**Kick-off: rotating fork grapple for 20 t excavators**

Regional waste and disaster-clearance authorities buy by framework tender. They need a rotating fork grapple to take the place of the excavator's bucket, for sorting scrap iron, timber and rubble. We plan for 120 a year. The works cost should stay below EUR 18,000, so that we can bid under EUR 30,000.

**Carrier**
- The arm is 326 mm wide. Its pin and the bucket link's pin are 80 mm in diameter and 470 mm apart. The bucket cylinder does the tilting.
- One oil circuit gives 120 L/min at 320 bar, 350 bar at most, through G3/4 hoses. A second gives 30 L/min at 120 bar, 160 bar at most, through G1/2 hoses. There is no electrical supply.

**Targets**
- Payload 4,000 kg.
- At least 60 kN at the tips of each jaw over the whole stroke, at 350 bar.
- Tips open to 1,800 mm or more, and close within 3.2 s.
- Soil must drop out, but nothing 300 mm across may fall between the tines.
- Endless rotation at 10 rpm, also with the rotation axis level and a full load gripped 50 mm off centre.
- The grip must hold if a supply hose bursts.
- Mass up to 2,100 kg.
- Width up to 1,250 mm, to work inside lorry bodies.
- Up to 2,600 mm from the arm pin to the closed tips, to keep dumping height.

It works outdoors in rain, dust and grit, and gets knocked about. The authorities' depots have a press, a welder and hand tools. They must be able to renew every pin and bush, and to buy hydraulic spares from catalogues.

We are a heavy-plate fabricator with our own machine shop. Our largest gear hob is module 6. We have no boring mill, so large faces go on the gantry machine.

The designer's answer:

**What the jaws and the carrier must bear**

The payload weighs 4,000 × 9.81 = 39 kN. Hanging straight down, it opens each jaw with only 19.6 kN × 0.245 m = 5 kN m. The 60 kN at the tips is far harder: at a reach of 1.22 m it needs 73 kN m in each jaw. Scrap is uneven, so I let one tine take a jaw's whole grip, up to 70 kN, and one jaw take the whole cylinder.

With the rotation axis level, load and fork turn about the arm pin with 39 × 1.74 + 18.6 × 0.9 = 85 kN m. Over the 470 mm between the carrier's pins, that is about 180 kN in the bucket link.

**How many tines**

The wide jaw gets four tines and the narrow one three, which pass between them. At a pitch of 340 mm and a width of 100 mm, the gap is 240 mm, so a 300 mm piece stays in. Three against two would be cheaper, but three tines over the same width stand 510 mm apart and leave 410 mm. A closed clamshell would hold everything, soil included.

**One cylinder for two jaws**

Two cylinders of 113 mm bore would give the same push, but they need two holding valves and more pins, and still a link to keep the jaws together. The cost aim settles it: one cylinder drives the narrow jaw, and a link turns the wide jaw the opposite way.

The cylinder lies across the body. Standing upright it needs 660 mm between pins and 68 mm for an eye, against 575 mm from jaw pivots to deck. That spends 150 of the 260 mm left in the length limit, and adds a crosshead.

The bore is 160 mm, the rod 90 mm and the stroke 280 mm. At 350 bar and 95% efficiency it pushes 669 kN. Its lever about the pivot is 242 mm at both ends of travel and 280 mm midway. At the ends, 669 × 0.242 = 162 kN m; shared about evenly at 1.22 m, that is 66 kN a jaw before pin friction. I estimate 62 kN after it.

The barrel is 194 mm outside. At its widest pressurised bore, 163 mm, the hoop stress is about 200 MPa away from the port's flat. There the wall is 12.5 mm with a 16 mm hole, whose peak stress must still be worked out.

**Link and pivots**

The link pushes with about 500 kN in a full grip. Its two webs, 25 × 90 mm each, see 110 MPa. With the narrow jaw free and the wide one blocked, 162 kN m on a 157 mm lever gives 1,030 kN and 230 MPa, so the webs are welded right through to the eyes.

In an even grip, cylinder and link together put about 1,170 kN on the narrow jaw's pivot. If only the wide jaw is blocked, 669 and 1,030 kN add up to about 1,660 kN, as they pull 27° apart. The jaw pivots are therefore 100 mm; all other pins are 80 mm, like the carrier's. At worst, 830 kN at each end bends a pivot pin over 72 mm, from mid-bush to mid-plate: 60 kN m, or 610 MPa against a yield of about 650 MPa. By the same sum, 515 kN at each end puts about 570 MPa in the link's 80 mm pins. Both are too close; a finer sum must settle pins and bushes before release. Pins are 42CrMo4, hardened and ground, in pressed-in case-hardened bushes behind dust seals. Grease nipples serve every hub and eye.

**Tines that are light enough**

Each tine is a welded box of 8 mm plate, 184 mm deep at the root. With 70 kN on its tip, the root sees 64 kN m on a section modulus of 200 cm³: 320 MPa. S355 would be a tenth from yield, and thicker plate costs mass seven times over. I take quenched 450 HB plate, which also resists wear. Solid tips and wear strips with lugs take the scraping.

The wide jaw's outer tines stand 400 mm beyond its arms. Bending and torsion put about 215 MPa in a cross tube of 168 mm with a 20 mm wall; 12.5 mm would see 300 MPa. The narrow jaw's overhang is 231 mm, and 12.5 mm sees about 280 MPa. If its weld toe adds as much as the wide tube's, that makes 280 × 385 / 215 = 500 MPa, too much for S355: it needs 690 MPa steel, and probably a thicker wall too, unless a closer sum clears it.

**Turning without end**

A hanging rotator would swing when the operator pushes or levels the fork. A bought four-point ball slewing ring, 860 mm across, carries the tilting moment between bracket and body.

Ring and pinion have module 6, the largest we can hob. A 23-tooth pinion on 104 teeth gives 4.52 to 1. The 630 cm³ motor delivers 1,020 N m at 120 bar, so 1,020 × 4.52 × 0.95 = 4.38 kN m at the ring. The off-centre load needs 39.2 × 0.05 = 1.96 kN m; the rest must cover friction, the fork's own imbalance and acceleration. At 47 rpm the motor turns the fork at 10.4 rpm.

A twin shock valve brakes the turn and gives way above about 7 kN m. That is 22 kN on the teeth, or about 190 MPa at their roots.

**Oil across the joint**

The motor stands on the bracket, so its oil never crosses the turning joint. Only the two grip lines do, through a swivel on the axis. An outlet block under its shaft sits loosely in a window of the deck, which turns it without side load.

The holding valve is screwed straight to the cylinder's cap, with no hose between. Opening sends back 120 × 201/137 = 176 L/min, so I take a 200 L/min valve. The DN19 hoses are laid at 130 mm radius or more, against a limit of 120 mm.

**Plate, lathe and gantry**

At 120 a year and this cost aim, patterns for castings don't pay. The structure is profile-cut plate, mostly S355, with turned bosses, welded in jigs. Pin holes are finished in line after welding. Thin plate is laser cut, the 40 mm jaw arms plasma cut and the tips flame cut.

Welding pulls the ring's seats out of flat. Separate seat rings are welded on and lose 5 mm on the gantry machine, with the weldment hung in a box fixture. This leaves flanges of 30 and 35 mm.

**Putting it together and keeping it going**

The ring is bolted to the bracket and the body to the ring. Motor and swivel are lowered in from above, and the motor lifts out with its pinion. The cylinder goes in with the narrow jaw, the link with the wide jaw. Shims set the end play. A notch in the deck's rim lets a socket reach each outer ring bolt as the fork is slewed.

Each pin is held by an M16 cross bolt. With the jaws closed, the rod's pin stands clear of the side plates and can be drawn.

**Check against the brief**

- Carrier fit: met; 330 mm between spacers for the 326 mm arm, with shims.
- Payload 4,000 kg: to be tested; the ring's supplier must also confirm its moment rating.
- Tip force 60 kN: not shown; about 62 kN at the weakest point rests on my guess at pin friction. If a proper sum puts that above 6 kN, bore or lever must grow; to be tested.
- Opening 1,800 mm: met; 2,070 mm between tips, 2,010 mm between the last lugs.
- Closing in 3.2 s: met; 5.6 L at 2 L/s takes 2.8 s.
- Soil out, but nothing of 300 mm: met; the gaps between tines are 240 mm, and 250 mm at the narrower tips.
- Rotation: endless, but 10 rpm under load isn't shown; it takes 45.2 of the 47.6 rpm that 30 L/min gives without leakage. Leakage, and friction and imbalance against the spare 2.4 kN m, must be worked out, and motor or gear changed if they are too high; to be tested under load.
- Grip after a burst supply hose: met by the valve on the cap.
- Mass 2,100 kg: I planned on 1,650 kg, but bracket, body, cylinder, jaws and link add up to 455 + 575 + 110 + 385 + 345 + 25 = 1,895 kg. Met on the higher figure; the first one will be weighed.
- Width 1,250 mm: met, 1,132 mm over the tube caps.
- Length 2,600 mm: met, 2,340 mm to the farther tip.
- Depot service: met, though the wide jaw's link pin comes out only with that jaw.
- Catalogue hydraulic spares: met for motor, valves, hoses and seals; missed for the cylinder and swivel bodies, which are ours. A catalogue swivel must replace ours, with base and deck window cut to suit; a catalogue cylinder would probably mean a new body, so I ask the authorities whether they would take ours as a stocked spare.
- Rain, grit and knocks: not shown; bushes, ring and rod are sealed, but need a field test.
- Works cost and bid price: not costed; both must be before release.

Weak spots so far: there is no friction brake, so with the axis level a full load gripped more than about 180 mm off centre turns until it hangs. That could crush someone, so the manual and a sign in the cab must have such a load carried with the axis upright, and keep people out of the fork's reach. A brake to hold it at an outer tine, 0.51 m out, would let 39 × 0.51 = 20 kN m through to the teeth, nearly three times what the shock valve allows. The hazard stays open until the authorities say whether they can work by that sign; if they can't, the fork needs such a brake, and a gear that bears it. With a whole grip on one outer tine, I estimate 385 MPa at one spot of the wide tube's weld toe. The narrow arms' welds may reach 370 MPa if that jaw alone takes the cylinder. The narrow jaw's hub sees an estimated 200 MPa at its mouths in an even grip, so 200 × 1,660 / 1,170 = 280 MPa if only the wide jaw is blocked, which is close to yield for S355 of that thickness. All three need a strain-gauge test. A cracked jaw drops its load, so the wide tube, the narrow arms and both jaws' hubs, which are alike, are of 690 MPa steel: 690 / 385 = 1.8 against yield, where S355 would give way at about 345 MPa. The narrow arms are welded to their hub with wire of the same strength. The welds' fatigue life must still be worked out, as stronger steel doesn't lengthen it.

The model below still lacks the bought swivel. That holds up its release, and so do the cylinder question, the hazard of a turning load and the open sums above.

design.py (build123d, millimetres) builds the pieces and their assembly, and ends with product, the parts list, where each made piece names the folder of its shop programs. Its other words: bodies: what moves as one, the first standing still; joins: how the copies of a body hold; joints: a tree, each at 0 in the pose drawn; holds_by: the pair that keeps a setting, or hand, or load; stops: copies that meet at the end of a range; loops: pins that close a linkage; couples: gears, screws, belts and cables; cables: drawn only; order: each copy with the way it comes from, and how far; show: about six seconds of the product at work; stands: false if it is held, hung or bolted down; mounted: what a wall, door or bench holds; part_of: the larger machine; carries: the load of its use; yearly: how many are made in a year; spec: the ratings, loads, sizes and flows of such a product; drives: what moves each axis; tools: tool points with their payload. Part 1 of 4:

FILE: design.py
"""Rotating fork grapple for a 20 t excavator: a bracket, a slewing ring, a body, and two linked jaws with three and four tines."""
import math
from collections import namedtuple

from build123d import *


# ---------------------------------------------------------------- plane geometry
BELOW = (Align.CENTER, Align.CENTER, Align.MAX)
ABOVE = (Align.CENTER, Align.CENTER, Align.MIN)
Lane = namedtuple("Lane", "start heading lead radius sweep")  # a straight, an arc to the right, and a straight again


def polar(length, angle, start=(0, 0)):
    return (start[0] + length * math.cos(math.radians(angle)), start[1] + length * math.sin(math.radians(angle)))


def bearing(a, b):
    return math.degrees(math.atan2(b[1] - a[1], b[0] - a[0]))


def tangent(a, b):
    """Heading and ends of the straight from circle a to circle b, each (x, y, r), anticlockwise round a plate; r < 0 is hollow."""
    heading = bearing(a, b) - math.degrees(math.asin((b[2] - a[2]) / math.dist(a[:2], b[:2])))
    return heading, polar(a[2], heading - 90, a), polar(b[2], heading - 90, b)


def outline(*steps):
    """A face through points; a pair of points is an arc through the first to the second."""
    with BuildSketch() as shape:
        with BuildLine():
            here = steps[0]
            for step in (*steps[1:], steps[0]):
                arc = isinstance(step[0], tuple)
                end = step[1] if arc else step
                if arc:
                    ThreePointArc(here, *step)
                elif math.dist(here, end) > 1e-6:
                    Line(here, end)
                here = end
        make_face()
    face = shape.face()
    return face if face.normal_at().Z > 0 else -face


def belt(circles):
    """The face inside a belt round circles (x, y, r); r = 0 is a sharp corner."""
    runs = [tangent(a, b) for a, b in zip(circles, [*circles[1:], circles[0]])]
    steps = [runs[-1][2]]
    for circle, before, after in zip(circles, [runs[-1], *runs], runs):
        turn = (after[0] - before[0]) % 360 - 360 * (circle[2] < 0)
        if circle[2]:
            steps.append((polar(circle[2], before[0] + turn / 2 - 90, circle), after[1]))
        steps.append(after[2])
    return outline(*steps)


def bend_end(lane):
    return lane.lead + lane.radius * math.radians(lane.sweep)


def lane_heading(lane, s):
    return lane.heading - min(max(math.degrees((s - lane.lead) / lane.radius), 0), lane.sweep)


def on_lane(lane, s, left=0):
    """The point s along a lane and so far to its left."""
    centre = polar(lane.radius, lane.heading - 90, polar(lane.lead, lane.heading, lane.start))
    heading = lane_heading(lane, s)
    return polar(min(s - lane.lead, 0) + max(s - bend_end(lane), 0), heading, polar(lane.radius + left, heading + 90, centre))


def lane_edge(lane, start, end, left=0):
    marks = [s for s in (lane.lead, bend_end(lane)) if min(start, end) + 1e-6 < s < max(start, end) - 1e-6]
    stops = [start, *sorted(marks, reverse=end < start), end]
    steps = [on_lane(lane, start, left)]
    for a, b in zip(stops, stops[1:]):
        curved = lane.lead < (a + b) / 2 < bend_end(lane)
        steps.append((on_lane(lane, (a + b) / 2, left), on_lane(lane, b, left)) if curved else on_lane(lane, b, left))
    return steps


def strip(lane, start, end, left, thickness):
    """Edge view of a rolled strip."""
    return outline(*lane_edge(lane, start, end, left), *lane_edge(lane, end, start, left + thickness))


def half_section(points):
    """The (radius, z) section of a turned piece."""
    return Plane.XZ * outline(*points)


def ring_section(inside, outside, length, edge=0):
    """Section of a ring, with chamfers at both mouths of its bore."""
    r, rim = inside / 2, outside / 2
    return half_section([(r + edge, 0), (rim, 0), (rim, length), (r + edge, length), (r, length - edge), (r, edge)])


def bolt_circle(diameter, count, first=0):
    return [polar(diameter / 2, first + 360 * k / count) for k in range(count)]


def corners(x, y):
    return [(-x, -y), (x, -y), (x, y), (-x, y)]


# ---------------------------------------------------------------- sizes
# The fork's frame: X toward the narrow jaw, Y along the pins, Z up the slewing axis, zero between the jaw pivots.
DROOP = 25  # of the slewing axis below level
FIT_UP = 0.1  # root gap of welds

# Threads: major diameter, pitch, tap drill
Thread = namedtuple("Thread", "d pitch drill")
M8, M10, M12, M20 = Thread(8, 1.25, 6.8), Thread(10, 1.5, 8.5), Thread(12, 1.75, 10.2), Thread(20, 2.5, 17.5)
M10_FINE = Thread(10, 1, 9)
G12, G34 = Thread(20.96, 1.814, 19), Thread(26.44, 1.814, 24.5)  # ISO 228 oil ports
CLEARANCE = {8: 9, 10: 11, 12: 13.5, 16: 17.5, 20: 22}
NIPPLE_DEPTH, NIPPLE_SPOT_D, NIPPLE_SPOT = 8, 16, 1  # DIN 71412 nipples, M10 x 1
PORT_DEPTH, PORT_DRILLED, OIL_D = 16, 22, 18  # G3/4 ports and their drillings

# Pins, bushes and bosses
BORE_D, PIN_PLAY, PIN_CHAMFER, PIN_PROUD = 80, 0.15, 3, 3
PIN_D = BORE_D - PIN_PLAY
CENTRE_D = 8  # centre holes
SEAT_D, BUSH_PRESS, SEAT_LEAD = 95, 0.07, 6
LONG_BUSH_L, SHORT_BUSH_L, BUSH_GROOVE_R, BUSH_GROOVE, BUSH_HOLE_D = 88, 56, 20, 1, 5
DUST_SEAL_W, DUST_SEAL_PRESS, SQUEEZE = 5, 0.2, 1  # seals are drawn free, so far into what they press
LEAD_IN = 1
BOSS_D, BOSS_L = 125, 18
COLLAR_L, COLLAR_FLATS, CROSS_BOLT_D, CROSS_BOLT_L = 40, 116, 16, 140
PIVOT_BORE, PIVOT_BOSS_D, PIVOT_BOSS_L = 100, 150, 25  # cylinder and link together put 1,170 kN on the narrow jaw's pivot
PIVOT_PIN_D, PIVOT_SEAT_D, PIVOT_PRESS, PIVOT_FLATS, PIVOT_BOLT_L = PIVOT_BORE - PIN_PLAY, 115, 0.1, 136, 160

# Jaws, drawn along the straight of the tines from the pivot
PIVOT_X = 245
JAW_OPEN, JAW_SWING = 30, 60  # open, the tines' straight lies 30 below the line of the pivots
TINE_PITCH, TINE_W, STRIP_T = 340, 100, 8
TUBE_AT, TUBE_D, TUBE_WALL = 250, 168, 12.5
WIDE_TUBE_WALL = 20  # the wide jaw's outer tines stand far beyond its arms, and one may take the whole grip
CAP_D, CAP_T, VENT_D = 152, 6, 6
NARROW_TINES = [TINE_PITCH * k for k in (-1, 0, 1)]
WIDE_TINES = [TINE_PITCH * k for k in (-1.5, -0.5, 0.5, 1.5)]
NARROW_W, WIDE_W = 2 * TINE_PITCH + TINE_W, 3 * TINE_PITCH + TINE_W
TINE_ROOT, TINE_TAPER = TUBE_D / 2 + STRIP_T, 2.3
BACK = Lane((0, TINE_ROOT), 0, 470, 450, 90)  # the tine's back and face, from the cross tube's centre
FACE = Lane(polar(TINE_ROOT, TINE_TAPER - 90), TINE_TAPER, 487, 370, 67)
BACK_ROLL = 82  # the solid tip takes the rest of the back's arc
BACK_END, FACE_END = BACK.lead + BACK.radius * math.radians(BACK_ROLL), bend_end(FACE) + 30
TIP_BACK, TIP_FACE, TIP_W = bend_end(BACK) + 40, 1055, 90
TONGUE_L = 45  # the tip's tongue lies between the back and the face, which close on it
SIDE_END = (BACK_END - TONGUE_L, FACE_END - TONGUE_L)
TINE_SIDE_T, TINE_SIDE_Y, TINE_SIDE_START, TINE_BEVEL = 8, 44, 30, 6.5  # the sides are welded right through to the tube and the tip
STIFFENER_T, STIFFENER_H, STIFFENER_CLIP = 6, 145, 12  # inside the tine, where its bend begins
WEAR_W, WEAR_T, WEAR_START, WEAR_END, WEAR_NOSE_R = 80, 12, 260, 1040, 35
LUG_T, LUG_H, LUG_EDGE = 20, 24, 4
LUGS_AT = [350 + 210 * k for k in range(4)]
SIDE_WEAR_T, SIDE_WEAR_START, SIDE_WEAR_INSET, SIDE_WEAR_NOSE = 6, 400, 17, 40
BRACE_T, BRACE_WAIST, BRACE_END_W = 15, 145, 235
BRACE = Lane((0, 0), 0, 35, 65, 15)
BRACE_SPAN = TINE_PITCH - 2 * TINE_SIDE_Y - 2 * FIT_UP
BRACE_WING = (BRACE_SPAN / 2 - on_lane(BRACE, bend_end(BRACE))[0]) / math.cos(math.radians(BRACE.sweep))
BRACE_AT, BRACE_LEAN = (600, -7), 19
HUB_D, HUB_L = 180, 416  # its ends stand out of the arms and hold the bushes alone, so the wall is thick
SHIM_T, SHIM_PLAY, END_PLAY = 1.5, 1, 1  # shims are picked for this end play
ARM_Y, ARM_T, ARM_RING_R, LOBE_R = 69, 40, 110, 78
ARM_OUT = ARM_Y + ARM_T
ARM_HOLE_PLAY = 1.6  # hub and tube lie against one side of their torch-cut holes
ARM_HOLE_Y, HUB_HOLE_D, HUB_BEVEL = ARM_HOLE_PLAY / 2 - FIT_UP, HUB_D + ARM_HOLE_PLAY, 15  # the hub is welded in through bevels from both faces, and bears the arm's bending with it
TUBE_HOLE_D = TUBE_D + ARM_HOLE_PLAY
NARROW_BEVELS, WIDE_BEVELS = [HUB_HOLE_D], [HUB_HOLE_D, TUBE_HOLE_D]  # the wide jaw's tube is welded in like the hub, as its inner tines leave no room for a heavy fillet
LINK_LEVER, NARROW_LINK_ANGLE = 205, -82
WIDE_LINK_ANGLE = 188
ROD_LEVER, ROD_ANGLE = 280, 135  # with the jaws closed the rod's pin stands clear of the side plates, and can be drawn
NARROW_LINK_EYE, WIDE_LINK_EYE, ROD_EYE = polar(LINK_LEVER, NARROW_LINK_ANGLE), polar(LINK_LEVER, WIDE_LINK_ANGLE), polar(ROD_LEVER, ROD_ANGLE)
NARROW_ARM = [(TUBE_AT, 0, ARM_RING_R), (170, 665, -500), (*ROD_EYE, LOBE_R), (*NARROW_LINK_EYE, LOBE_R), (215, -255, -110)]
WIDE_ARM_BELLY = (0, 15, 135)
WIDE_ARM = [(TUBE_AT, 0, ARM_RING_R), WIDE_ARM_BELLY, (*WIDE_LINK_EYE, LOBE_R), WIDE_ARM_BELLY]  # deepest round the hub
WEB_T, WEB_SETBACK, HUB_GUSSET_W = 10, 5, (70, 25)  # set back from the ends of the tines' faces, for the welds
WEB_LEAN, WEB_START, WEB_END = tangent((0, 0, HUB_D / 2), (TUBE_AT, 0, TUBE_D / 2))
WEB_L = math.dist(WEB_START, WEB_END) - WEB_SETBACK


def from_jaw(point, side):
    """A point of the narrow (1) or the wide (-1) jaw in the fork's frame."""
    x, z = polar(math.hypot(*point), bearing((0, 0), point) - JAW_OPEN, (PIVOT_X, 0))
    return (side * x, z)


NARROW_PIVOT, WIDE_PIVOT, ANCHOR = (PIVOT_X, 0), (-PIVOT_X, 0), (-465, 440)
NARROW_LINK_PIN, WIDE_LINK_PIN, ROD_PIN = from_jaw(NARROW_LINK_EYE, 1), from_jaw(WIDE_LINK_EYE, -1), from_jaw(ROD_EYE, 1)

# Timing link
LINK_L, LINK_EYE_W = math.dist(NARROW_LINK_PIN, WIDE_LINK_PIN), 2 * ARM_Y - 2
LINK_WEB_T, LINK_WEB_H, LINK_WEB_Y, LINK_BEVEL = 25, 90, 27, 20  # the webs are welded right through to the eyes

# Body
SIDE_Y, SIDE_T, DOUBLER_T = 230, 20, 20
SIDE_OUT = SIDE_Y + SIDE_T
DECK_Z, DECK_T, DECK_D, DECK_ENDS, DECK_W = 575, 20, 800, (-400, 390), 510
FOOT_X, FOOT_R, EAR_X, EAR_R = 270, 97, -470, 120
FRONT_FOOT, REAR_FOOT, EAR = (FOOT_X, 0, FOOT_R), (-FOOT_X, 0, FOOT_R), (EAR_X, DECK_Z - EAR_R, EAR_R)
KNEE, BROW = (402, 430, 0), (378, DECK_Z, 0)
SIDE_OUTLINE = [FRONT_FOOT, KNEE, BROW, EAR, REAR_FOOT]
DOUBLER_OUTLINE = [FRONT_FOOT, (0, 480, -440), REAR_FOOT]  # its top edge
WINDOW, WINDOW_D = (-283, 430), 125
COVER_W, COVER_H, COVER_T, COVER_R, COVER_Z = 244, 405, 6, 40, 345
COVER_SCREWS = [(x, z) for x in (-102, 102) for z in (-163, 0, 163)]
HATCH_W, HATCH_H = 156, 330
RIB_X, RIB_T, RIB_H, RIB_L, RIB_TOE = 138, 20, 110, 660, 6
SLOPE_HEADING, SLOPE_TOP, SLOPE_FOOT = tangent(EAR, REAR_FOOT)
WRAP_T, WRAP_W, WRAP_START = 8, 490, 48
WRAP = Lane(SLOPE_FOOT, SLOPE_HEADING + 180, math.dist(SLOPE_TOP, SLOPE_FOOT), EAR_R, SLOPE_HEADING + 180)
WRAP_END = bend_end(WRAP) + DECK_ENDS[0] - EAR_X - FIT_UP
NOTCH_W, NOTCH_L, GREASE_HOLE_AT, GREASE_HOLE_D = 240, 95, 345, 60
END_WALL_L = 145
ANCHOR_LUG_Y, ANCHOR_LUG_T, ANCHOR_LUG_FRONT, ANCHOR_SLEEVE_Y = 61, 20, 45, 51  # a sleeve on each side runs from the cylinder's eye through a lug to the side plate
ANCHOR_SLEEVE_L = SIDE_Y - ANCHOR_SLEEVE_Y
ANCHOR_TAIL_L, ANCHOR_TAIL_ROOT, ANCHOR_TAIL_TOE, ANCHOR_TAIL_R = 200, 75, 8, 30  # each lug runs on under the deck, and hands the cylinder's thrust to it
LIFT_EYE_T, LIFT_EYE_L, LIFT_EYE_AT, LIFT_EYE_RISE, LIFT_EYE_R, LIFT_EYE_D = 15, 170, 90, 35, 45, 40
GUARD_T, GUARD_AT, GUARD_OUTLINE = 40, (-300, 110), [(0, 0), (195, 0), (195, 6), (48, 92), (30, 92)]
STOP_T, STOP_SIDES, STOP_LEAN, STOP_GAP = 25, (-10, 52), 20, 0.5  # the blocks are dressed to this gap once the jaws hang
NECK_L = 88

# Slewing ring and its drive
RING_D, RACE_D, RACE_GAP, RACE_H, RACE_STEP, BALL_D = 860, 756, 2, 60, 13, 22
DECK_RING, BASE_RING = (650, 764, 20), (740, 850, 15)  # bore, outside and plate of the welded-on seats, which are faced on a gantry machine with the weldment hung in a box fixture
SEAT_DEPTH, PILOT_PLAY = 5, 0.2  # so much is faced off after welding, and leaves a lip that centres the race
BASE_SPIGOT_D, INNER_SEAT_D = RACE_D + RACE_GAP - PILOT_PLAY, RACE_D - RACE_GAP + PILOT_PLAY
INNER_Z = DECK_Z + DECK_T + DECK_RING[2] - SEAT_DEPTH
OUTER_Z = INNER_Z + RACE_STEP
INNER_BOLTS, OUTER_BOLTS = bolt_circle(690, 20), bolt_circle(810, 24, 7.5)
INNER_RELIEF, RACE_WASHER = 26, (21, 37, 3)  # the inner race's threads begin so deep, and give its bolts the grip of the outer ones
SOCKET_WAY, SOCKET_WAY_D = OUTER_BOLTS[5], 46  # a notch in the deck's far rim; slewing brings each outer bolt over it, to be torqued or drawn
MODULE, PINION_TEETH, RING_TEETH, BACKLASH = 6, 23, 104, 0.3
HOB_CORNER = 0.25 * MODULE
PINION_D, PINION_ROOT_D = MODULE * (PINION_TEETH + 2), MODULE * (PINION_TEETH - 2.5)
RING_TIP_D, RING_ROOT_D = 614, MODULE * (RING_TEETH + 2.5)
MOTOR_X = MODULE * (RING_TEETH - PINION_TEETH) / 2
PINION_H, PINION_FACE, PINION_HUB_D, PINION_BORE, PINION_RECESS_D, PINION_RECESS = 100, 70, 70, 40, 56, 17
MOTOR_PILOT_D, MOTOR_SHAFT_D, MOTOR_SHOULDER, MOTOR_SHAFT_L, MOTOR_COLLAR_D = 125, 38.1, 37, 82, 48  # ISO 3019-2 flange
MOTOR_BOLTS, MOTOR_FLANGE, MOTOR_FLANGE_T, MOTOR_H, MOTOR_PORT_X = bolt_circle(160, 4, 45), 145, 20, 228, -70
SPLINE_TEETH, SPLINE_MODULE, SPLINE_L, SPLINE_PLAY = 17, 25.4 / 12, 57, 0.1  # ANSI B92.1, 12/24 pitch, 30 degrees
SHAFT_ROOT_D, HUB_SPLINE_MINOR, HUB_SPLINE_MAJOR, SPLINE_END = 33, 33.9, 38.8, PINION_H - MOTOR_SHAFT_L + SPLINE_L - LEAD_IN
ADAPTER_D, ADAPTER_T, ADAPTER_SEAT_D, ADAPTER_SPIGOT_L, ADAPTER_TAP_DEPTH = 224, 30, 160, 6, 18  # its seat lets the pinion through
ADAPTER_SPIGOT_D, ADAPTER_BOLTS = ADAPTER_SEAT_D - 0.1, bolt_circle(196, 6, 30)
GEAR_NIPPLE = (0, -MODULE * RING_TEETH / 2)
KEEPER_D, KEEPER_T = 54, 6
SHOCK_VALVE, SHOCK_VALVE_Z, SHOCK_SCREWS = (70, 90, 45), 187, corners(22, 25)

# Bracket
BASE_T, BASE_ENDS, BASE_W = 20, (-432, 463), 490
BASE_Z = OUTER_Z + RACE_H + BASE_RING[2] - SEAT_DEPTH
BASE_TOP = BASE_Z + BASE_T
CHEEK_Y, CHEEK_T = 210, 20
CHEEK_OUT = CHEEK_Y + CHEEK_T
ARM_PIN, PIN_CENTRES, PIN_SLOPE, CARRIER_W = (-455, 1088), 470, 7, 326  # the carrier's arm and bucket link
BUCKET_PIN = polar(PIN_CENTRES, PIN_SLOPE, ARM_PIN)
CHEEK_H, CHEEK_LOBE_R, CHEEK_HEEL = 1115, 98, (-421, BASE_TOP, 0)
CHEEK_OUTLINE = [CHEEK_HEEL, (BASE_ENDS[1], BASE_TOP, 0), (BASE_ENDS[1], CHEEK_H, 0), (350, 1517, -400), (*BUCKET_PIN, CHEEK_LOBE_R), (-255, 1448, -300), (*ARM_PIN, CHEEK_LOBE_R)]
CHEEK_HOLE, CHEEK_HOLE_D = (270, 970), 180
BRACKET_GAP = CARRIER_W + 2 * SHIM_T + END_PLAY  # shims take up what welding leaves of the 4 mm; the bucket link and its pair are left out
BRACKET_BOSS_D, BRACKET_BOSS_L, SPACER_L = 140, 40, CHEEK_Y - BRACKET_GAP / 2
BRACKET_WALL_T, END_PLATE_H, WALL_INSET = 8, 394, 8
REAR_PLATE_X, REAR_PLATE_H, DRAIN = -345, 220, 35
GUSSET_T, GUSSET_L, GUSSET_H, GUSSET_TOE, GUSSET_FEET = 15, 365, 125, 12, (-200, 170)
GUSSET_OUTLINE = [(0, 0), (GUSSET_L, 0), (GUSSET_L, GUSSET_TOE), (GUSSET_TOE, GUSSET_H), (0, GUSSET_H)]
GUSSET_BEVEL = GUSSET_T / 2 * math.tan(math.radians(30))  # from both faces, as the gussets lean on the base
GRIP_INLET, TURN_INLET = (-221, 1030), (-159, 1075)
GRIP_LEG, TURN_LEG = 263, 335  # where the elbows point, inside the cheeks
CARRIER_BUSH_L = 90

# Swivel, from the top of the bracket's base
SWIVEL_D, SWIVEL_H, SWIVEL_BORE, SWIVEL_PILOT_D, SWIVEL_PILOT_L = 160, 140, 80.3, 104, 8
SWIVEL_SPIGOT_D, SWIVEL_FLOOR, SWIVEL_BOLTS, SWIVEL_COVER_T = SWIVEL_PILOT_D - 0.1, 118, bolt_circle(128, 4), 8
SWIVEL_PORTS, SWIVEL_SPOT_D, SWIVEL_SPOT_R = [(218, 40), (142, 84)], 40, 77  # angle, height
OIL_GROOVE_D, OIL_GROOVE_W = 92, 20
SPINDLE_WAIST_D, SPINDLE_RAMP = 77, 5  # the cross holes open into waists, so that the seals pass them untouched
ROTARY_SEALS, ROTARY_SEAL_D, ROTARY_SEAL_W = (18, 62, 106), 91, 4.2
SPINDLE_D, SPINDLE_FOOT_D, SPINDLE_FOOT, SPINDLE_SHOULDER, SPINDLE_TOP, SPINDLE_CONE = 80, 96, -108, -9, 136, 3
SPINDLE_WAY_D, SPINDLE_WAY_Y, OUTLET_SCREW_X, SPINDLE_TAP_DEPTH = 18, 23, 24, 23
BEARING_BORE, BEARING_D, BEARING_W, BEARING_RING, BEARING_BALL_D = 70, 90, 10, 3, 5.5  # 6814
SPINDLE_NECK_D, SWIVEL_GUIDE = BEARING_BORE + 0.01, (SPINDLE_D + 3, -3, 15)
COVER_SPIGOT_D, COVER_SPIGOT_BORE, COVER_SPIGOT_L = BEARING_D - 0.2, 85, SWIVEL_H - SWIVEL_FLOOR - BEARING_W - 0.2
CIRCLIP_Z, CIRCLIP_D, CIRCLIP_T, CIRCLIP_SLOT = SWIVEL_FLOOR + BEARING_W, 67, 2.5, 2.65  # DIN 471, 70
CIRCLIP_GROOVE, SPINDLE_RELIEF, NECK_RELIEF = (CIRCLIP_D, CIRCLIP_Z, CIRCLIP_SLOT), (SPINDLE_D - 1, SPINDLE_SHOULDER, 3), (BEARING_BORE - 1, SWIVEL_FLOOR, 2)
OUTLET, OUTLET_PORT_Z, OUTLET_PLAY = (70, 106, 80), 23, 1.5
PORT_Y = 28  # half the pitch of paired ports, with room for a spanner
FACE_RING_D, FACE_RING_CORD, FACE_RING_DEPTH = 24, 2.5, 1.9

# Cylinder, along its axis from the anchor pin, with its ports toward +x
CYLINDER_L, CYLINDER_ANGLE = math.dist(ANCHOR, ROD_PIN), bearing(ANCHOR, ROD_PIN)
STROKE = round(math.dist(ANCHOR, from_jaw(polar(ROD_LEVER, ROD_ANGLE - JAW_SWING), 1)) - CYLINDER_L, 1)
CYLINDER_BORE, BARREL_D, ROD_D, EYE_R, EYE_W, EYE_BEVEL = 160, 194, 90, 68, 100, 20
CAP_L, CAP_SPIGOT, CAP_RELIEF_D, CAP_RELIEF, WELD_PREP = 64, 8, 136, 2, 15
BARREL_Z, CAP_SPIGOT_D = EYE_R + CAP_L, CYLINDER_BORE - 0.2
PISTON_Z, PISTON_L, PISTON_D = BARREL_Z + CAP_SPIGOT, 62, CYLINDER_BORE - 0.4
GLAND_Z, GLAND_IN, GLAND_FLANGE = PISTON_Z + PISTON_L + STROKE, 74, 16
BARREL_L = GLAND_Z + GLAND_IN - BARREL_Z
ROD_L = CYLINDER_L - EYE_R - PISTON_Z
GLAND_THREAD, ROD_THREAD = Thread(170, 3, 166.8), Thread(56, 2, 53.9)
BARREL_THREAD_L, BARREL_RELIEF_D, BARREL_RELIEF_W, BARREL_MOUTH_D, BARREL_CONE = 29, 171, 6, 166, 4
GLAND_SEAT_D, GLAND_SEAT_CONE = CYLINDER_BORE + 3, 6  # the port opens into this wider bore, so that the piston's seal passes it untouched
GLAND_NOSE_D, GLAND_NOSE_L, GLAND_SPIGOT_D, GLAND_THREAD_AT, GLAND_RELIEF_D, GLAND_RELIEF_W, GLAND_BORE = 148, 20, GLAND_SEAT_D - 0.1, 44, 165, 6, 90.4
GLAND_RING, GLAND_RING_CORD, BACK_UP_H, BACK_UP_W = (154.7, 24, 9), 5.3, 4.65, 1.9  # grooves: diameter, start, width
ROD_GUIDE, ROD_SEAL = (93, 8, 25), (105, 52, 11)
WIPER_D, WIPER_SEAT, WIPER_LIP = 104, 8, 3  # pressed into an open seat, with its lip proud of the gland
PISTON_GUIDES, PISTON_SEAL = [(157, 6, 15), (157, 41, 15)], (144.5, 28, 6.3)
GUIDE_SPLIT, GUIDE_PLAY = 3, 0.05
ROD_THREAD_L, ROD_PILOT_D, ROD_RELIEF_D, ROD_RELIEF_W, ROD_RING, ROD_RING_CORD = 44, 62, 53, 4, (56.4, 51, 4.8), 3.5
ROD_GROUND_D, ROD_SPIGOT_D, ROD_CONE = ROD_D - 0.04, ROD_PILOT_D - 0.06, 6
SPANNER_D, SPANNER_DEPTH, GLAND_SPANNER, PISTON_SPANNER = 12, 12, bolt_circle(150, 4, 45), bolt_circle(105, 2, 90)
CUSHION_BORE, CUSHION_DEPTH, CUSHION_D, CUSHION_L, CUSHION_NOSE_D, CUSHION_TAPER, CUSHION_MOUTH = 40, 59, 39.7, 39, 36.5, 8, 4
CUSHION_HOLE, CUSHION_CROSS_D, CUSHION_CROSS_Z = 27, 5, 34.5
SHOULDER_D, SHOULDER_L, SHOULDER_HEAD, SHOULDER_THREAD_L, SHOULDER_NECK, ROD_TAP_DEPTH = 25, 40, (36, 16, 12), 27, (16.3, 5), 32  # ISO 7379, M20; the trapped oil pulls on it with 32 kN
GLAND_LOCK_Z, PISTON_LOCK_Z = BARREL_L - 17, PISTON_GUIDES[0][1] + PISTON_GUIDES[0][2] / 2  # set screws on the two threads
SET_SCREW_L, SET_SCREW_TIP, PISTON_LOCK_TAP = 10, (3.8, 1.9), 14
PAD, PAD_SCREWS, PAD_TAP_DEPTH = (52, 124, 132), corners(16, 52), 18  # the cap's own flank carries the valve: length, width, and its face from the axis
CAP_PORT_Z, ROD_PORT_Z = EYE_R + PAD[0] / 2, GLAND_Z + 11
PIPE_D, PIPE_WALL, PIPE_SOCKET_D, PIPE_SOCKET, PIPE_AT = 22, 3, 22.2, 6, (114, -32)
PIPE_WAY_D, PIPE_R, PIPE_ANGLE = PIPE_D - 2 * PIPE_WALL, math.hypot(*PIPE_AT), bearing((0, 0), PIPE_AT)
PORT_BLOCK, BARREL_FLAT, BARREL_FLAT_L = (50, 40, 45), 94, 60
PIPE_Z = EYE_R + PAD[0] - PIPE_SOCKET
PIPE_L = ROD_PORT_Z - PORT_BLOCK[0] / 2 + 2 * PIPE_SOCKET - PIPE_Z
PLUG, PLUG_TAP_DEPTH = (32, 4, 12), 18  # DIN 908: collar, its height, key
VALVE = (100, PAD[1], 60)

# Hose fittings: thread, across flats, bore, hose
Line_size = namedtuple("Line_size", "thread flats bore hose")
GRIP_LINE, TURN_LINE = Line_size(G34, 32, 17, 28), Line_size(G12, 27, 10, 21)
STUD_L, ADAPTER_HEX, NUT_RIM, HOSE_END_L, ELBOW_H, ELBOW_IN, BULKHEAD_NUT_T = 14, 12, 2, 60, 18, 20, 10
HOSE_START, HOSE_NUT_L, FERRULE_L, STEM_L = ADAPTER_HEX + NUT_RIM + HOSE_END_L, 20, 36, 90  # the carrier's hoses have long steel stems
BEND_R, BEND_RISE = 30, 65  # of the 90 degree hose ends

PIVOT_PIN_L = 2 * SIDE_OUT + PIVOT_BOSS_L + COLLAR_L + 2 * PIN_PROUD
BODY_PIN_L = 2 * SIDE_OUT + BOSS_L + COLLAR_L + 2 * PIN_PROUD
LEVER_PIN_L = 2 * ARM_OUT + BOSS_L + COLLAR_L + 2 * PIN_PROUD
BRACKET_PIN_L = 2 * CHEEK_OUT + BRACKET_BOSS_L + COLLAR_L + 2 * PIN_PROUD
CROSS_HOLE_IN = PIN_PROUD + COLLAR_L / 2


# ---------------------------------------------------------------- features that several pieces share
def at(origin, z=(0, 0, 1), x=None):
    return Location(Plane(origin=origin, x_dir=x, z_dir=z))


def drill(diameter, depth, pointed=False):
    Cylinder(diameter / 2, depth, align=BELOW, mode=Mode.SUBTRACT)
    if pointed:
        with Locations((0, 0, -depth)):
            Cone(0, diameter / 2, 0.3 * diameter, align=BELOW, mode=Mode.SUBTRACT)


def tap_drill_depth(thread, depth):
    return depth + 3 * thread.pitch


def tapped(thread, depth):
    drill(thread.d, depth)
    drill(thread.drill, tap_drill_depth(thread, depth))


def nipple_seat(wall):
    """Spot face, thread and grease way, from a round skin."""
    drill(NIPPLE_SPOT_D, NIPPLE_SPOT)
    drill(M10_FINE.d, NIPPLE_SPOT + NIPPLE_DEPTH)
    drill(M10_FINE.drill, wall)


def oil_port(depth):
    drill(G34.d, PORT_DEPTH)
    drill(G34.drill, PORT_DRILLED)
    drill(OIL_D, depth)


def groove(size, open_to):
    """Section of a groove (diameter, start, width) that opens to another diameter."""
    diameter, start, width = size
    return half_section([(diameter / 2, start), (open_to / 2, start), (open_to / 2, start + width), (diameter / 2, start + width)])


def ring(inside, outside, length, edge=0):
    with BuildPart() as piece:
        revolve(ring_section(inside, outside, length, edge), Axis.Z)
    return piece.part


def plain_plate(length, width, thickness):
    with BuildPart() as plate:
        with BuildSketch():
            Rectangle(length, width, align=(Align.MIN, Align.CENTER))
        extrude(amount=thickness)
    return plate.part


def involute_teeth(teeth, root_d, tip_d, thinner, hobbed=False):
    """Outline of 20 degree teeth, the first on +x; a hob's rounded corner leaves a fillet under the involute."""
    alpha, pitch_r, root_r = math.radians(20), MODULE * teeth / 2, root_d / 2
    base_r, thick, step = pitch_r * math.cos(alpha), MODULE * math.pi / 2 - thinner, 360 / teeth

    def involute(r):
        pressure = math.acos(base_r / r)
        return r, math.degrees(thick / 2 / pitch_r + math.tan(alpha) - alpha - math.tan(pressure) + pressure)

    def root_fillet(slope):
        deep = pitch_r - root_r - HOB_CORNER
        roll = deep / math.tan(slope)
        up, aside = pitch_r - deep - HOB_CORNER * math.sin(slope), roll + HOB_CORNER * math.cos(slope)
        return math.hypot(up, aside), math.degrees((thick / 2 + deep * math.tan(alpha) + HOB_CORNER / math.cos(alpha) + roll) / pitch_r - math.atan(aside / up))

    flank = [root_fillet(math.radians(slope)) for slope in (90, 65, 45, 33, 25, 20)] if hobbed else [involute(root_r)]
    flank += [involute(flank[-1][0] + (tip_d / 2 - flank[-1][0]) * k / 5) for k in range(1, 6)]
    with BuildSketch() as wheel:
        with BuildLine():
            for middle in (step * k for k in range(teeth)):
                for side in (-1, 1):
                    Spline([polar(r, middle + side * a) for r, a in flank])
                ThreePointArc(*(polar(tip_d / 2, middle + side * flank[-1][1]) for side in (-1, 0, 1)))
                ThreePointArc(*(polar(root_r, middle + a) for a in (flank[0][1], step / 2, step - flank[0][1])))
        make_face()
    return wheel.face()


# ---------------------------------------------------------------- bracket
def make_bracket_base():
    rim = (0, 0, RING_D / 2)
    rear, front = ([(x, y, 0) for y in (-BASE_W / 2, BASE_W / 2)] for x in BASE_ENDS)
    with BuildPart() as base:
        with BuildSketch():
            add(belt([rear[0], rim, front[0], front[1], rim, rear[1]]))
            Circle(SWIVEL_PILOT_D / 2, mode=Mode.SUBTRACT)
            with Locations((MOTOR_X, 0)):
                Circle(ADAPTER_SEAT_D / 2, mode=Mode.SUBTRACT)
                with Locations(*ADAPTER_BOLTS):
                    Circle(M12.d / 2, mode=Mode.SUBTRACT)
            with Locations(*SWIVEL_BOLTS):
                Circle(M12.d / 2, mode=Mode.SUBTRACT)
            with Locations(*OUTER_BOLTS):
                Circle(M20.d / 2, mode=Mode.SUBTRACT)
        extrude(amount=BASE_T)
        with Locations((*GEAR_NIPPLE, BASE_T)):  # greases the ring's teeth
            drill(M10_FINE.d, NIPPLE_DEPTH)
            drill(M10_FINE.drill, BASE_T)
    return base.part


def make_base_seat_ring():
    """Welded under the base and tapped with it; its lip centres the outer race."""
    bore, outside, thickness = BASE_RING
    with BuildPart() as seat:
        with BuildSketch():
            Circle(outside / 2)
            Circle(bore / 2, mode=Mode.SUBTRACT)
            with Locations(*OUTER_BOLTS):
                Circle(M20.d / 2, mode=Mode.SUBTRACT)
        extrude(amount=thickness)
        revolve(groove((BASE_SPIGOT_D, 0, SEAT_DEPTH), RING_D), Axis.Z, mode=Mode.SUBTRACT)
    return seat.part


def make_cheek():
    with BuildPart() as cheek:
        with BuildSketch():
            add(belt(CHEEK_OUTLINE))
            with Locations(ARM_PIN, BUCKET_PIN):
                Circle(BORE_D / 2, mode=Mode.SUBTRACT)
            with Locations(CHEEK_HOLE):
                Circle(CHEEK_HOLE_D / 2, mode=Mode.SUBTRACT)
            for inlet, line in ((GRIP_INLET, GRIP_LINE), (TURN_INLET, TURN_LINE)):
                with Locations(inlet):
                    Circle(math.ceil(line.thread.d + 0.5) / 2, mode=Mode.SUBTRACT)
        extrude(amount=CHEEK_T)
    return cheek.part


def make_bracket_end_plate():
    return plain_plate(END_PLATE_H, 2 * (CHEEK_Y - FIT_UP), BRACKET_WALL_T)


def make_bracket_rear_plate():
    with BuildPart() as plate:
        with BuildSketch() as shape:
            Rectangle(REAR_PLATE_H, 2 * (CHEEK_Y - FIT_UP), align=(Align.MIN, Align.CENTER))
            chamfer(shape.vertices().group_by(Axis.X)[0], DRAIN)  # lets rain out of the bracket
        extrude(amount=BRACKET_WALL_T)
    return plate.part


def make_cheek_gusset():
    with BuildPart() as gusset:
        extrude(outline(*GUSSET_OUTLINE), GUSSET_T)
        for face in (0, GUSSET_T):
            extrude(Plane.XZ * outline((0, face), (GUSSET_BEVEL, face), (0, GUSSET_T / 2)), GUSSET_H, both=True, mode=Mode.SUBTRACT)
    return gusset.part


def make_bracket_boss():
    return ring(BORE_D, BRACKET_BOSS_D, BRACKET_BOSS_L, LEAD_IN)


def make_bracket_spacer():
    return ring(BORE_D, BRACKET_BOSS_D, SPACER_L, LEAD_IN)


# ---------------------------------------------------------------- pins and their seats
def make_pin_boss():
    return ring(BORE_D, BOSS_D, BOSS_L, LEAD_IN)


def make_pivot_boss():
    return ring(PIVOT_BORE, PIVOT_BOSS_D, PIVOT_BOSS_L, LEAD_IN)


def collar_for(bore, outside, flats):
    with BuildPart() as collar:
        revolve(ring_section(bore, outside, COLLAR_L, LEAD_IN), Axis.Z)
        Box(flats, 2 * outside, COLLAR_L, align=ABOVE, mode=Mode.INTERSECT)  # seats for the cross bolt's head and nut
        with Locations(at((outside / 2, 0, COLLAR_L / 2), (1, 0, 0))):
            drill(CLEARANCE[CROSS_BOLT_D], outside)
    return collar.part


def make_pin_collar():
    return collar_for(BORE_D, BOSS_D, COLLAR_FLATS)


def make_pivot_collar():
    return collar_for(PIVOT_BORE, PIVOT_BOSS_D, PIVOT_FLATS)


def pin(length, bore=BORE_D):
    r, c = (bore - PIN_PLAY) / 2, CENTRE_D / 2
    with BuildPart() as piece:
        revolve(half_section([(0, c), (c, 0), (r - PIN_CHAMFER, 0), (r, PIN_CHAMFER), (r, length - PIN_CHAMFER), (r - PIN_CHAMFER, length), (c, length), (0, length - c)]), Axis.Z)
        with Locations(at((bore / 2, 0, length - CROSS_HOLE_IN), (1, 0, 0))):
            drill(CLEARANCE[CROSS_BOLT_D], bore)
    return piece.part


def make_pivot_pin():
    return pin(PIVOT_PIN_L, PIVOT_BORE)


def make_body_pin():
    return pin(BODY_PIN_L)


def make_lever_pin():
    return pin(LEVER_PIN_L)


def make_bracket_pin():
    return pin(BRACKET_PIN_L)


def bush(length, bore=BORE_D, seat=SEAT_D, press=BUSH_PRESS):
    r, rim = bore / 2, (seat + press) / 2
    with BuildPart() as piece:
        revolve(half_section([(r + LEAD_IN, 0), (rim - LEAD_IN, 0), (rim, 2 * LEAD_IN), (rim, length - 2 * LEAD_IN), (rim - LEAD_IN, length), (r + LEAD_IN, length), (r, length - LEAD_IN), (r, LEAD_IN)]), Axis.Z)
        with Locations((0, 0, length / 2)):  # grease grooves, and a hole between them
            Torus(r + BUSH_GROOVE - BUSH_GROOVE_R, BUSH_GROOVE_R, mode=Mode.SUBTRACT)
            Torus(rim - BUSH_GROOVE + BUSH_GROOVE_R, BUSH_GROOVE_R, mode=Mode.SUBTRACT)
        with Locations(at((0, seat / 2, length / 2), (0, 1, 0))):
            drill(BUSH_HOLE_D, seat / 2)
    return piece.part


def make_pivot_bush():
    return bush(LONG_BUSH_L, PIVOT_BORE, PIVOT_SEAT_D, PIVOT_PRESS)


def make_long_bush():
    return bush(LONG_BUSH_L)


def make_short_bush():
    return bush(SHORT_BUSH_L)


def make_shim():
    return ring(PIVOT_BORE + SHIM_PLAY, HUB_D, SHIM_T)


def make_bracket_shim():
    return ring(BORE_D + SHIM_PLAY, BRACKET_BOSS_D, SHIM_T)


# ---------------------------------------------------------------- body
def make_deck():
    with BuildPart() as deck:
        with BuildSketch():
            Circle(DECK_D / 2)
            with Locations((DECK_ENDS[0], 0)):
                Rectangle(DECK_ENDS[1] - DECK_ENDS[0], DECK_W, align=(Align.MIN, Align.CENTER))
            with Locations((DECK_ENDS[1], 0)):
                Rectangle(DECK_D, DECK_D, align=(Align.MIN, Align.CENTER), mode=Mode.SUBTRACT)
            RectangleRounded(OUTLET[0] + 2 * OUTLET_PLAY, OUTLET[1] + 2 * OUTLET_PLAY, 2 * OUTLET_PLAY, mode=Mode.SUBTRACT)  # turns the swivel's outlet block
            with Locations(*INNER_BOLTS):
                Circle(CLEARANCE[M20.d] / 2, mode=Mode.SUBTRACT)
            with Locations(SOCKET_WAY):
                Circle(SOCKET_WAY_D / 2, mode=Mode.SUBTRACT)
        extrude(amount=DECK_T)
    return deck.part


def make_deck_seat_ring():
    """Welded on the deck and drilled with it; its lip centres the inner race."""
    bore, outside, thickness = DECK_RING
    with BuildPart() as seat:
        with BuildSketch():
            Circle(outside / 2)
            Circle(bore / 2, mode=Mode.SUBTRACT)
            with Locations(*INNER_BOLTS):
                Circle(CLEARANCE[M20.d] / 2, mode=Mode.SUBTRACT)
        extrude(amount=thickness)
        with Locations((0, 0, thickness)):
            drill(INNER_SEAT_D, SEAT_DEPTH)
    return seat.part


def make_side_plate():
    with BuildPart() as side:
        with BuildSketch():
            add(belt(SIDE_OUTLINE))
            with Locations(NARROW_PIVOT, WIDE_PIVOT):
                Circle(PIVOT_BORE / 2, mode=Mode.SUBTRACT)
            with Locations(ANCHOR):
                Circle(BORE_D / 2, mode=Mode.SUBTRACT)
            with Locations(WINDOW):
                Circle(WINDOW_D / 2, mode=Mode.SUBTRACT)
            with Locations((0, COVER_Z)):
                RectangleRounded(HATCH_W, HATCH_H, COVER_R, mode=Mode.SUBTRACT)
                with Locations(*COVER_SCREWS):
                    Circle(M10.d / 2, mode=Mode.SUBTRACT)
        extrude(amount=SIDE_T)
    return side.part


def make_side_reinforcement():
    with BuildPart() as doubler:
        with BuildSketch():
            add(belt(DOUBLER_OUTLINE))
            with Locations(NARROW_PIVOT, WIDE_PIVOT):
                Circle(PIVOT_BORE / 2, mode=Mode.SUBTRACT)
        extrude(amount=DOUBLER_T)
    return doubler.part


def make_side_rib():
    with BuildPart() as rib:
        extrude(outline((0, 0), (RIB_L, 0), (RIB_L, RIB_TOE), (RIB_T, RIB_H), (0, RIB_H)), RIB_T)
    return rib.part


def make_ear_wrap():
    def on_slope(s):
        return at((*on_lane(WRAP, s, WRAP_T), 0), (*polar(1, WRAP.heading + 90), 0), (*polar(1, WRAP.heading), 0))

    with BuildPart() as wrap:
        extrude(strip(WRAP, WRAP_START, WRAP_END, 0, WRAP_T), WRAP_W / 2, both=True)
        with BuildSketch(on_slope(WRAP_START)):  # room for the wide jaw's arms
            RectangleRounded(2 * NOTCH_L, NOTCH_W, 2 * WRAP_T)
            with Locations((GREASE_HOLE_AT - WRAP_START, 0)):
                Circle(GREASE_HOLE_D / 2)
        extrude(amount=-WRAP_T, mode=Mode.SUBTRACT)
    return wrap.part


def make_end_wall():
    return plain_plate(END_WALL_L, WRAP_W, WRAP_T)


def make_anchor_lug():
    front = polar(ANCHOR_LUG_FRONT, CYLINDER_ANGLE, ANCHOR)
    root, end, top = polar(ANCHOR_TAIL_ROOT, CYLINDER_ANGLE + 90, front), DECK_ENDS[0] + ANCHOR_TAIL_L, DECK_Z - FIT_UP
    with BuildPart() as lug:
        with BuildSketch() as shape:
            add(outline(*lane_edge(WRAP, 0, WRAP_END + EAR_R, -FIT_UP)))
            with Locations(Location(front, CYLINDER_ANGLE)):
                Rectangle(DECK_D, 2 * DECK_D, align=(Align.MIN, Align.CENTER), mode=Mode.SUBTRACT)
            add(outline(root, (end, top - ANCHOR_TAIL_TOE), (end, top), (root[0], top)))
            fillet(shape.vertices().sort_by_distance(root)[0], ANCHOR_TAIL_R)
            with Locations(ANCHOR):
                Circle(BOSS_D / 2 + FIT_UP, mode=Mode.SUBTRACT)
        extrude(amount=ANCHOR_LUG_T)
    return lug.part


def make_anchor_sleeve():
    return ring(BORE_D, BOSS_D, ANCHOR_SLEEVE_L, LEAD_IN)


def make_lifting_eye():
    with BuildPart() as eye:
        with BuildSketch():
            add(belt([(-LIFT_EYE_L / 2, 0, 0), (LIFT_EYE_L / 2, 0, 0), (0, LIFT_EYE_RISE, LIFT_EYE_R)]))
            with Locations((0, LIFT_EYE_RISE)):
                Circle(LIFT_EYE_D / 2, mode=Mode.SUBTRACT)
        extrude(amount=LIFT_EYE_T)
    return eye.part


def make_guard_wedge():
    with BuildPart() as wedge:
        extrude(outline(*GUARD_OUTLINE), GUARD_T)
    return wedge.part


def jaw_stop(side):
    """Stands on the side plate's edge, in the jaw's frame; it backs up the open jaw when a knock springs the linkage."""
    touch = polar(TUBE_D / 2 + STOP_GAP, 180 - STOP_LEAN, (TUBE_AT, 0))
    low, high = ((touch[0] + (y - touch[1]) * math.tan(math.radians(STOP_LEAN)), y) for y in STOP_SIDES)
    plate = [(*polar(math.hypot(side * x - PIVOT_X, z), bearing(NARROW_PIVOT, (side * x, z)) + JAW_OPEN), r + FIT_UP) for x, z, r in SIDE_OUTLINE[::side]]
    with BuildPart() as block:
        with BuildSketch():
            add(outline((FOOT_R / 2, low[1]), low, high, (FOOT_R / 2, high[1])))
            add(belt(plate), mode=Mode.SUBTRACT)
        extrude(amount=STOP_T)
    return block.part


def make_narrow_jaw_stop():
    return jaw_stop(1)


def make_wide_jaw_stop():
    return jaw_stop(-1)


def make_neck():
    return ring(TUBE_D - 2 * TUBE_WALL, TUBE_D, NECK_L)


def make_service_cover():
    with BuildPart() as cover:
        with BuildSketch():
            RectangleRounded(COVER_W, COVER_H, COVER_R)
            with Locations(*COVER_SCREWS):
                Circle(CLEARANCE[M10.d] / 2, mode=Mode.SUBTRACT)
        extrude(amount=COVER_T)
    return cover.part


# ---------------------------------------------------------------- jaws
def jaw_arm(shape, eyes, bevelled):
    with BuildPart() as arm:
        with BuildSketch():
            add(belt(shape))
            for x, diameter in ((0, HUB_HOLE_D), (TUBE_AT, TUBE_HOLE_D)):
                with Locations((x, ARM_HOLE_Y)):
                    Circle(diameter / 2, mode=Mode.SUBTRACT)
            with Locations(*eyes):
                Circle(BORE_D / 2, mode=Mode.SUBTRACT)
        extrude(amount=ARM_T)
        chamfer(arm.edges().filter_by(GeomType.CIRCLE).filter_by(lambda e: 2 * e.radius in bevelled), HUB_BEVEL)
    return arm.part


def make_narrow_jaw_arm():
    return jaw_arm(NARROW_ARM, [NARROW_LINK_EYE, ROD_EYE], NARROW_BEVELS)


def make_wide_jaw_arm():
    return jaw_arm(WIDE_ARM, [WIDE_LINK_EYE], WIDE_BEVELS)


def make_jaw_hub():
    r, rim, end = PIVOT_SEAT_D / 2, HUB_D / 2, HUB_L / 2
    half = [(r, end - LEAD_IN), (r + LEAD_IN, end), (rim - LEAD_IN, end), (rim, end - LEAD_IN)]
    with BuildPart() as hub:
        revolve(half_section(half + [(x, -z) for x, z in reversed(half)]), Axis.Z)
        with Locations(at((rim, 0, 0), (1, 0, 0))):
            nipple_seat(rim)
    return hub.part


def cross_tube(length, wall):
    with BuildPart() as tube:
        revolve(ring_section(TUBE_D - 2 * wall, TUBE_D, length), Axis.Z)
        with Locations(at((-TUBE_D / 2, 0, length / 2), (-1, 0, 0))):  # lets the air out as the caps are welded, and is then welded shut; drawn open
            drill(VENT_D, TUBE_D / 2)
    return tube.part


def make_narrow_jaw_tube():
    return cross_tube(NARROW_W, TUBE_WALL)


def make_wide_jaw_tube():
    return cross_tube(WIDE_W, WIDE_TUBE_WALL)


def make_tube_cap():
    with BuildPart() as cap:
        with BuildSketch():
            Circle(CAP_D / 2)
        extrude(amount=CAP_T)
    return cap.part


def make_jaw_web():
    return plain_plate(WEB_L, 2 * (ARM_Y - FIT_UP), WEB_T)


def make_hub_gusset():
    with BuildPart() as gusset:
        extrude(outline((0, 0), (WEB_L, 0), (WEB_L, HUB_GUSSET_W[1]), (0, HUB_GUSSET_W[0])), WEB_T)
    return gusset.part

def make_tine_back():
    with BuildPart() as back:
        extrude(strip(BACK, 0, BACK_END, -STRIP_T, STRIP_T), TINE_W / 2, both=True)
    return back.part


def make_tine_face():
    with BuildPart() as face:
        extrude(strip(FACE, 0, FACE_END, 0, STRIP_T), TINE_W / 2, both=True)
    return face.part


def tine_side_outline():
    """The back's and the face's edge of a side plate."""
    inset = STRIP_T + FIT_UP
    return lane_edge(BACK, TINE_SIDE_START, SIDE_END[0] - FIT_UP, -inset), lane_edge(FACE, SIDE_END[1] - FIT_UP, TINE_SIDE_START, inset)


def make_tine_side():
    back, face = tine_side_outline()
    r, land, end = TUBE_D / 2 + FIT_UP, TINE_SIDE_T - TINE_BEVEL, back[-1][1]
    along = bearing(end, face[0])
    with BuildPart() as side:
        with BuildSketch():
            add(outline(*back, *face))
            Circle(r, mode=Mode.SUBTRACT)
        extrude(amount=TINE_SIDE_T)
        with Locations((0, 0, land)):  # weld bevels on the outer face, at the tube and at the tip
            Cone(r, r + TINE_BEVEL, TINE_BEVEL, align=ABOVE, mode=Mode.SUBTRACT)
        with BuildSketch(at((*end, land), (*polar(1, along), 0), (*polar(1, along + 90), 0))):
            add(outline((LEAD_IN, -LEAD_IN), (LEAD_IN, TINE_BEVEL), (-TINE_BEVEL, TINE_BEVEL)))
        extrude(amount=TINE_W, both=True, mode=Mode.SUBTRACT)
    return side.part


def make_far_tine_side():
    with BuildPart() as side:
        add(make_tine_side())
        mirror(about=Plane.XY.offset(TINE_SIDE_T / 2), mode=Mode.REPLACE)
    return side.part


def make_tine_stiffener():
    with BuildPart() as stiffener:
        with BuildSketch() as shape:
            Rectangle(STIFFENER_H, 2 * (TINE_SIDE_Y - TINE_SIDE_T - FIT_UP), align=(Align.MIN, Align.CENTER))
            chamfer(shape.vertices(), STIFFENER_CLIP)  # clears the corner welds
        extrude(amount=STIFFENER_T)
    return stiffener.part


def make_jaw_tip():
    """Its shoulders slope away from the ends of the strips, for their welds."""
    inset = STRIP_T + FIT_UP
    with BuildPart() as tip:
        shape = outline(*lane_edge(BACK, BACK_END + STRIP_T, TIP_BACK), *lane_edge(FACE, TIP_FACE, FACE_END + STRIP_T),
                        *lane_edge(FACE, FACE_END + FIT_UP, SIDE_END[1], inset), *lane_edge(BACK, SIDE_END[0], BACK_END + FIT_UP, -inset))
        extrude(shape, TIP_W)
    return tip.part


def make_wear_strip():
    with BuildPart() as wear:
        extrude(strip(FACE, WEAR_START, WEAR_END, -WEAR_T - FIT_UP, WEAR_T), WEAR_W / 2, both=True)
        fillet(wear.edges().filter_by(lambda e: abs(e.length - WEAR_T) < 0.01).sort_by(Axis.X)[:2], WEAR_NOSE_R)
    return wear.part


def make_tine_lug():
    w = WEAR_W / 2
    with BuildPart() as lug:
        extrude(outline((-w, 0), (w, 0), (w, LUG_H - LUG_EDGE), (w - LUG_EDGE, LUG_H), (LUG_EDGE - w, LUG_H), (-w, LUG_H - LUG_EDGE)), LUG_T)
    return lug.part


def make_side_wear_plate():
    back = lane_edge(BACK, SIDE_WEAR_START, SIDE_END[0] - SIDE_WEAR_INSET, -SIDE_WEAR_INSET)
    face = lane_edge(FACE, SIDE_END[1] - SIDE_WEAR_INSET, SIDE_WEAR_START, SIDE_WEAR_INSET)
    nose = (SIDE_WEAR_START - SIDE_WEAR_NOSE, (back[0][1] + face[-1][1]) / 2)
    with BuildPart() as plate:
        extrude(outline(*back, *face, (nose, back[0])), SIDE_WEAR_T)
    return plate.part


def make_tine_brace():
    x, z = on_lane(BRACE, bend_end(BRACE))
    down = polar(1, -BRACE.sweep)
    with BuildPart() as brace:
        extrude(Plane.XZ * strip(BRACE, 0, bend_end(BRACE), -BRACE_T, BRACE_T), BRACE_WAIST / 2, both=True)
        with BuildSketch(at((x, 0, z), (-down[1], 0, down[0]), (down[0], 0, down[1]))):  # the wing flares toward the tine
            add(outline((0, -BRACE_WAIST / 2), (BRACE_WING, -BRACE_END_W / 2), (BRACE_WING, BRACE_END_W / 2), (0, BRACE_WAIST / 2)))
        extrude(amount=-BRACE_T)
        mirror(about=Plane.YZ)
    return brace.part


# ---------------------------------------------------------------- timing link
def make_link_eye():
    with BuildPart() as eye:
        revolve(ring_section(SEAT_D, BOSS_D, LINK_EYE_W, LEAD_IN), Axis.Z)
        with Locations(at((BOSS_D / 2, 0, LINK_EYE_W / 2), (1, 0, 0))):
            nipple_seat(BOSS_D / 2)
    return eye.part


def make_link_web():
    r, ends = BOSS_D / 2 + FIT_UP, [(0, 0), (LINK_L, 0)]
    with BuildPart() as web:
        with BuildSketch():
            Rectangle(LINK_L, LINK_WEB_H, align=(Align.MIN, Align.CENTER))
            with Locations(*ends):
                Circle(r, mode=Mode.SUBTRACT)
        extrude(amount=LINK_WEB_T)
        with Locations(*[(x, y, LINK_WEB_T - LINK_BEVEL) for x, y in ends]):  # weld bevels on the outer face, where the torch reaches
            Cone(r, r + LINK_BEVEL, LINK_BEVEL, align=ABOVE, mode=Mode.SUBTRACT)
    return web.part


# ---------------------------------------------------------------- cylinder
def make_cylinder_eye():
    flat = EYE_R - EYE_BEVEL  # the bevels are filled with weld on the cap
    with BuildPart() as eye:
        with BuildSketch():
            add(outline((0, -EYE_R), (flat, -EYE_R), (EYE_R, -flat), (EYE_R, flat), (flat, EYE_R), (0, EYE_R), ((-EYE_R, 0), (0, -EYE_R))))
            Circle(SEAT_D / 2, mode=Mode.SUBTRACT)
        extrude(amount=EYE_W)
        chamfer(eye.edges().filter_by(GeomType.CIRCLE).filter_by(lambda e: e.radius == SEAT_D / 2), LEAD_IN)
        with Locations(at((0, -EYE_R, EYE_W / 2), (0, -1, 0))):
            nipple_seat(EYE_R)
    return eye.part


def cap_outline(stock=0):
    with BuildSketch() as shape:
        Circle(BARREL_D / 2)
        Rectangle(PAD[2] + stock, PAD[1], align=(Align.MIN, Align.CENTER))
    return shape.face()


def make_cylinder_cap():
    """One block with the valve's face: one way leads from it to the cushion bore, the other to the pipe's socket."""
    rim, spigot, top = BARREL_D / 2, CAP_SPIGOT_D / 2, CAP_L + CAP_SPIGOT
    floor, r, relief, face = top - CUSHION_DEPTH, CUSHION_BORE / 2, CAP_RELIEF_D / 2, top - CAP_RELIEF  # the piston stops on the rim; the relief lets oil under it
    length, _, high = PAD
    with BuildPart() as cap:
        extrude(cap_outline(), length)
        revolve(half_section([(0, length), (rim, length), (rim, CAP_L - LEAD_IN), (rim - LEAD_IN, CAP_L), (spigot, CAP_L), (spigot, top - LEAD_IN), (spigot - LEAD_IN, top), (0, top)]), Axis.Z)
        revolve(half_section([(0, top), (relief, top), (relief, face), (r + CUSHION_MOUTH, face), (r, face - CUSHION_MOUTH), (r, floor), (0, floor)]), Axis.Z, mode=Mode.SUBTRACT)
        with Locations(at((high, 0, length / 2), (1, 0, 0), (0, 0, 1))):
            drill(OIL_D, high)
            with Locations((0, -PIPE_AT[1])):
                drill(OIL_D, high - PIPE_AT[0] + OIL_D / 2)
            with Locations((0, 0), (0, -PIPE_AT[1])):
                drill(FACE_RING_D, FACE_RING_DEPTH)
            with Locations(*PAD_SCREWS):
                tapped(M10, PAD_TAP_DEPTH)
        with Locations((*PIPE_AT, length)):
            drill(PIPE_SOCKET_D, PIPE_SOCKET, pointed=True)
            drill(PIPE_WAY_D, length / 2)
    return cap.part


def make_cylinder_barrel():
    r, rim, thread, seat = CYLINDER_BORE / 2, BARREL_D / 2, GLAND_THREAD.d / 2, GLAND_SEAT_D / 2
    relief, nose = BARREL_L - BARREL_THREAD_L - BARREL_RELIEF_W, BARREL_L - GLAND_IN
    with BuildPart() as barrel:
        revolve(half_section([(r, 0), (rim - WELD_PREP, 0), (rim, WELD_PREP), (rim, BARREL_L), (thread, BARREL_L), (thread, relief + BARREL_RELIEF_W), (BARREL_RELIEF_D / 2, relief + BARREL_RELIEF_W),
                              (BARREL_RELIEF_D / 2, relief), (BARREL_MOUTH_D / 2, relief), (seat, relief - BARREL_CONE), (seat, nose), (r, nose - GLAND_SEAT_CONE)]), Axis.Z)
        with Locations(at((BARREL_FLAT, 0, ROD_PORT_Z - BARREL_Z), (1, 0, 0), (0, 0, 1))):  # seat of the port block
            Box(BARREL_FLAT_L, BARREL_D, BARREL_D, align=ABOVE, mode=Mode.SUBTRACT)
            drill(PIPE_WAY_D, rim / 2)
        with Locations(at((rim, 0, GLAND_LOCK_Z), (1, 0, 0))):
            drill(M8.d, rim / 2)
    return barrel.part


def make_port_block():
    """The pipe goes in through it, once the cap's seam is welded; a plug shuts that way, and bleeds the rod side."""
    z = PIPE_R - BARREL_FLAT
    with BuildPart() as block:
        Box(*PORT_BLOCK, align=ABOVE)
        with Locations(at((0, 0, 0), (0, 0, -1))):
            drill(PIPE_WAY_D, z)
        with Locations(at((PORT_BLOCK[0] / 2, 0, z), (1, 0, 0))):
            drill(G34.d, PLUG_TAP_DEPTH)
            drill(G34.drill, PORT_DRILLED)
            drill(PIPE_SOCKET_D, PORT_BLOCK[0])
    return block.part


def make_cylinder_pipe():
    return ring(PIPE_D - 2 * PIPE_WALL, PIPE_D, PIPE_L)
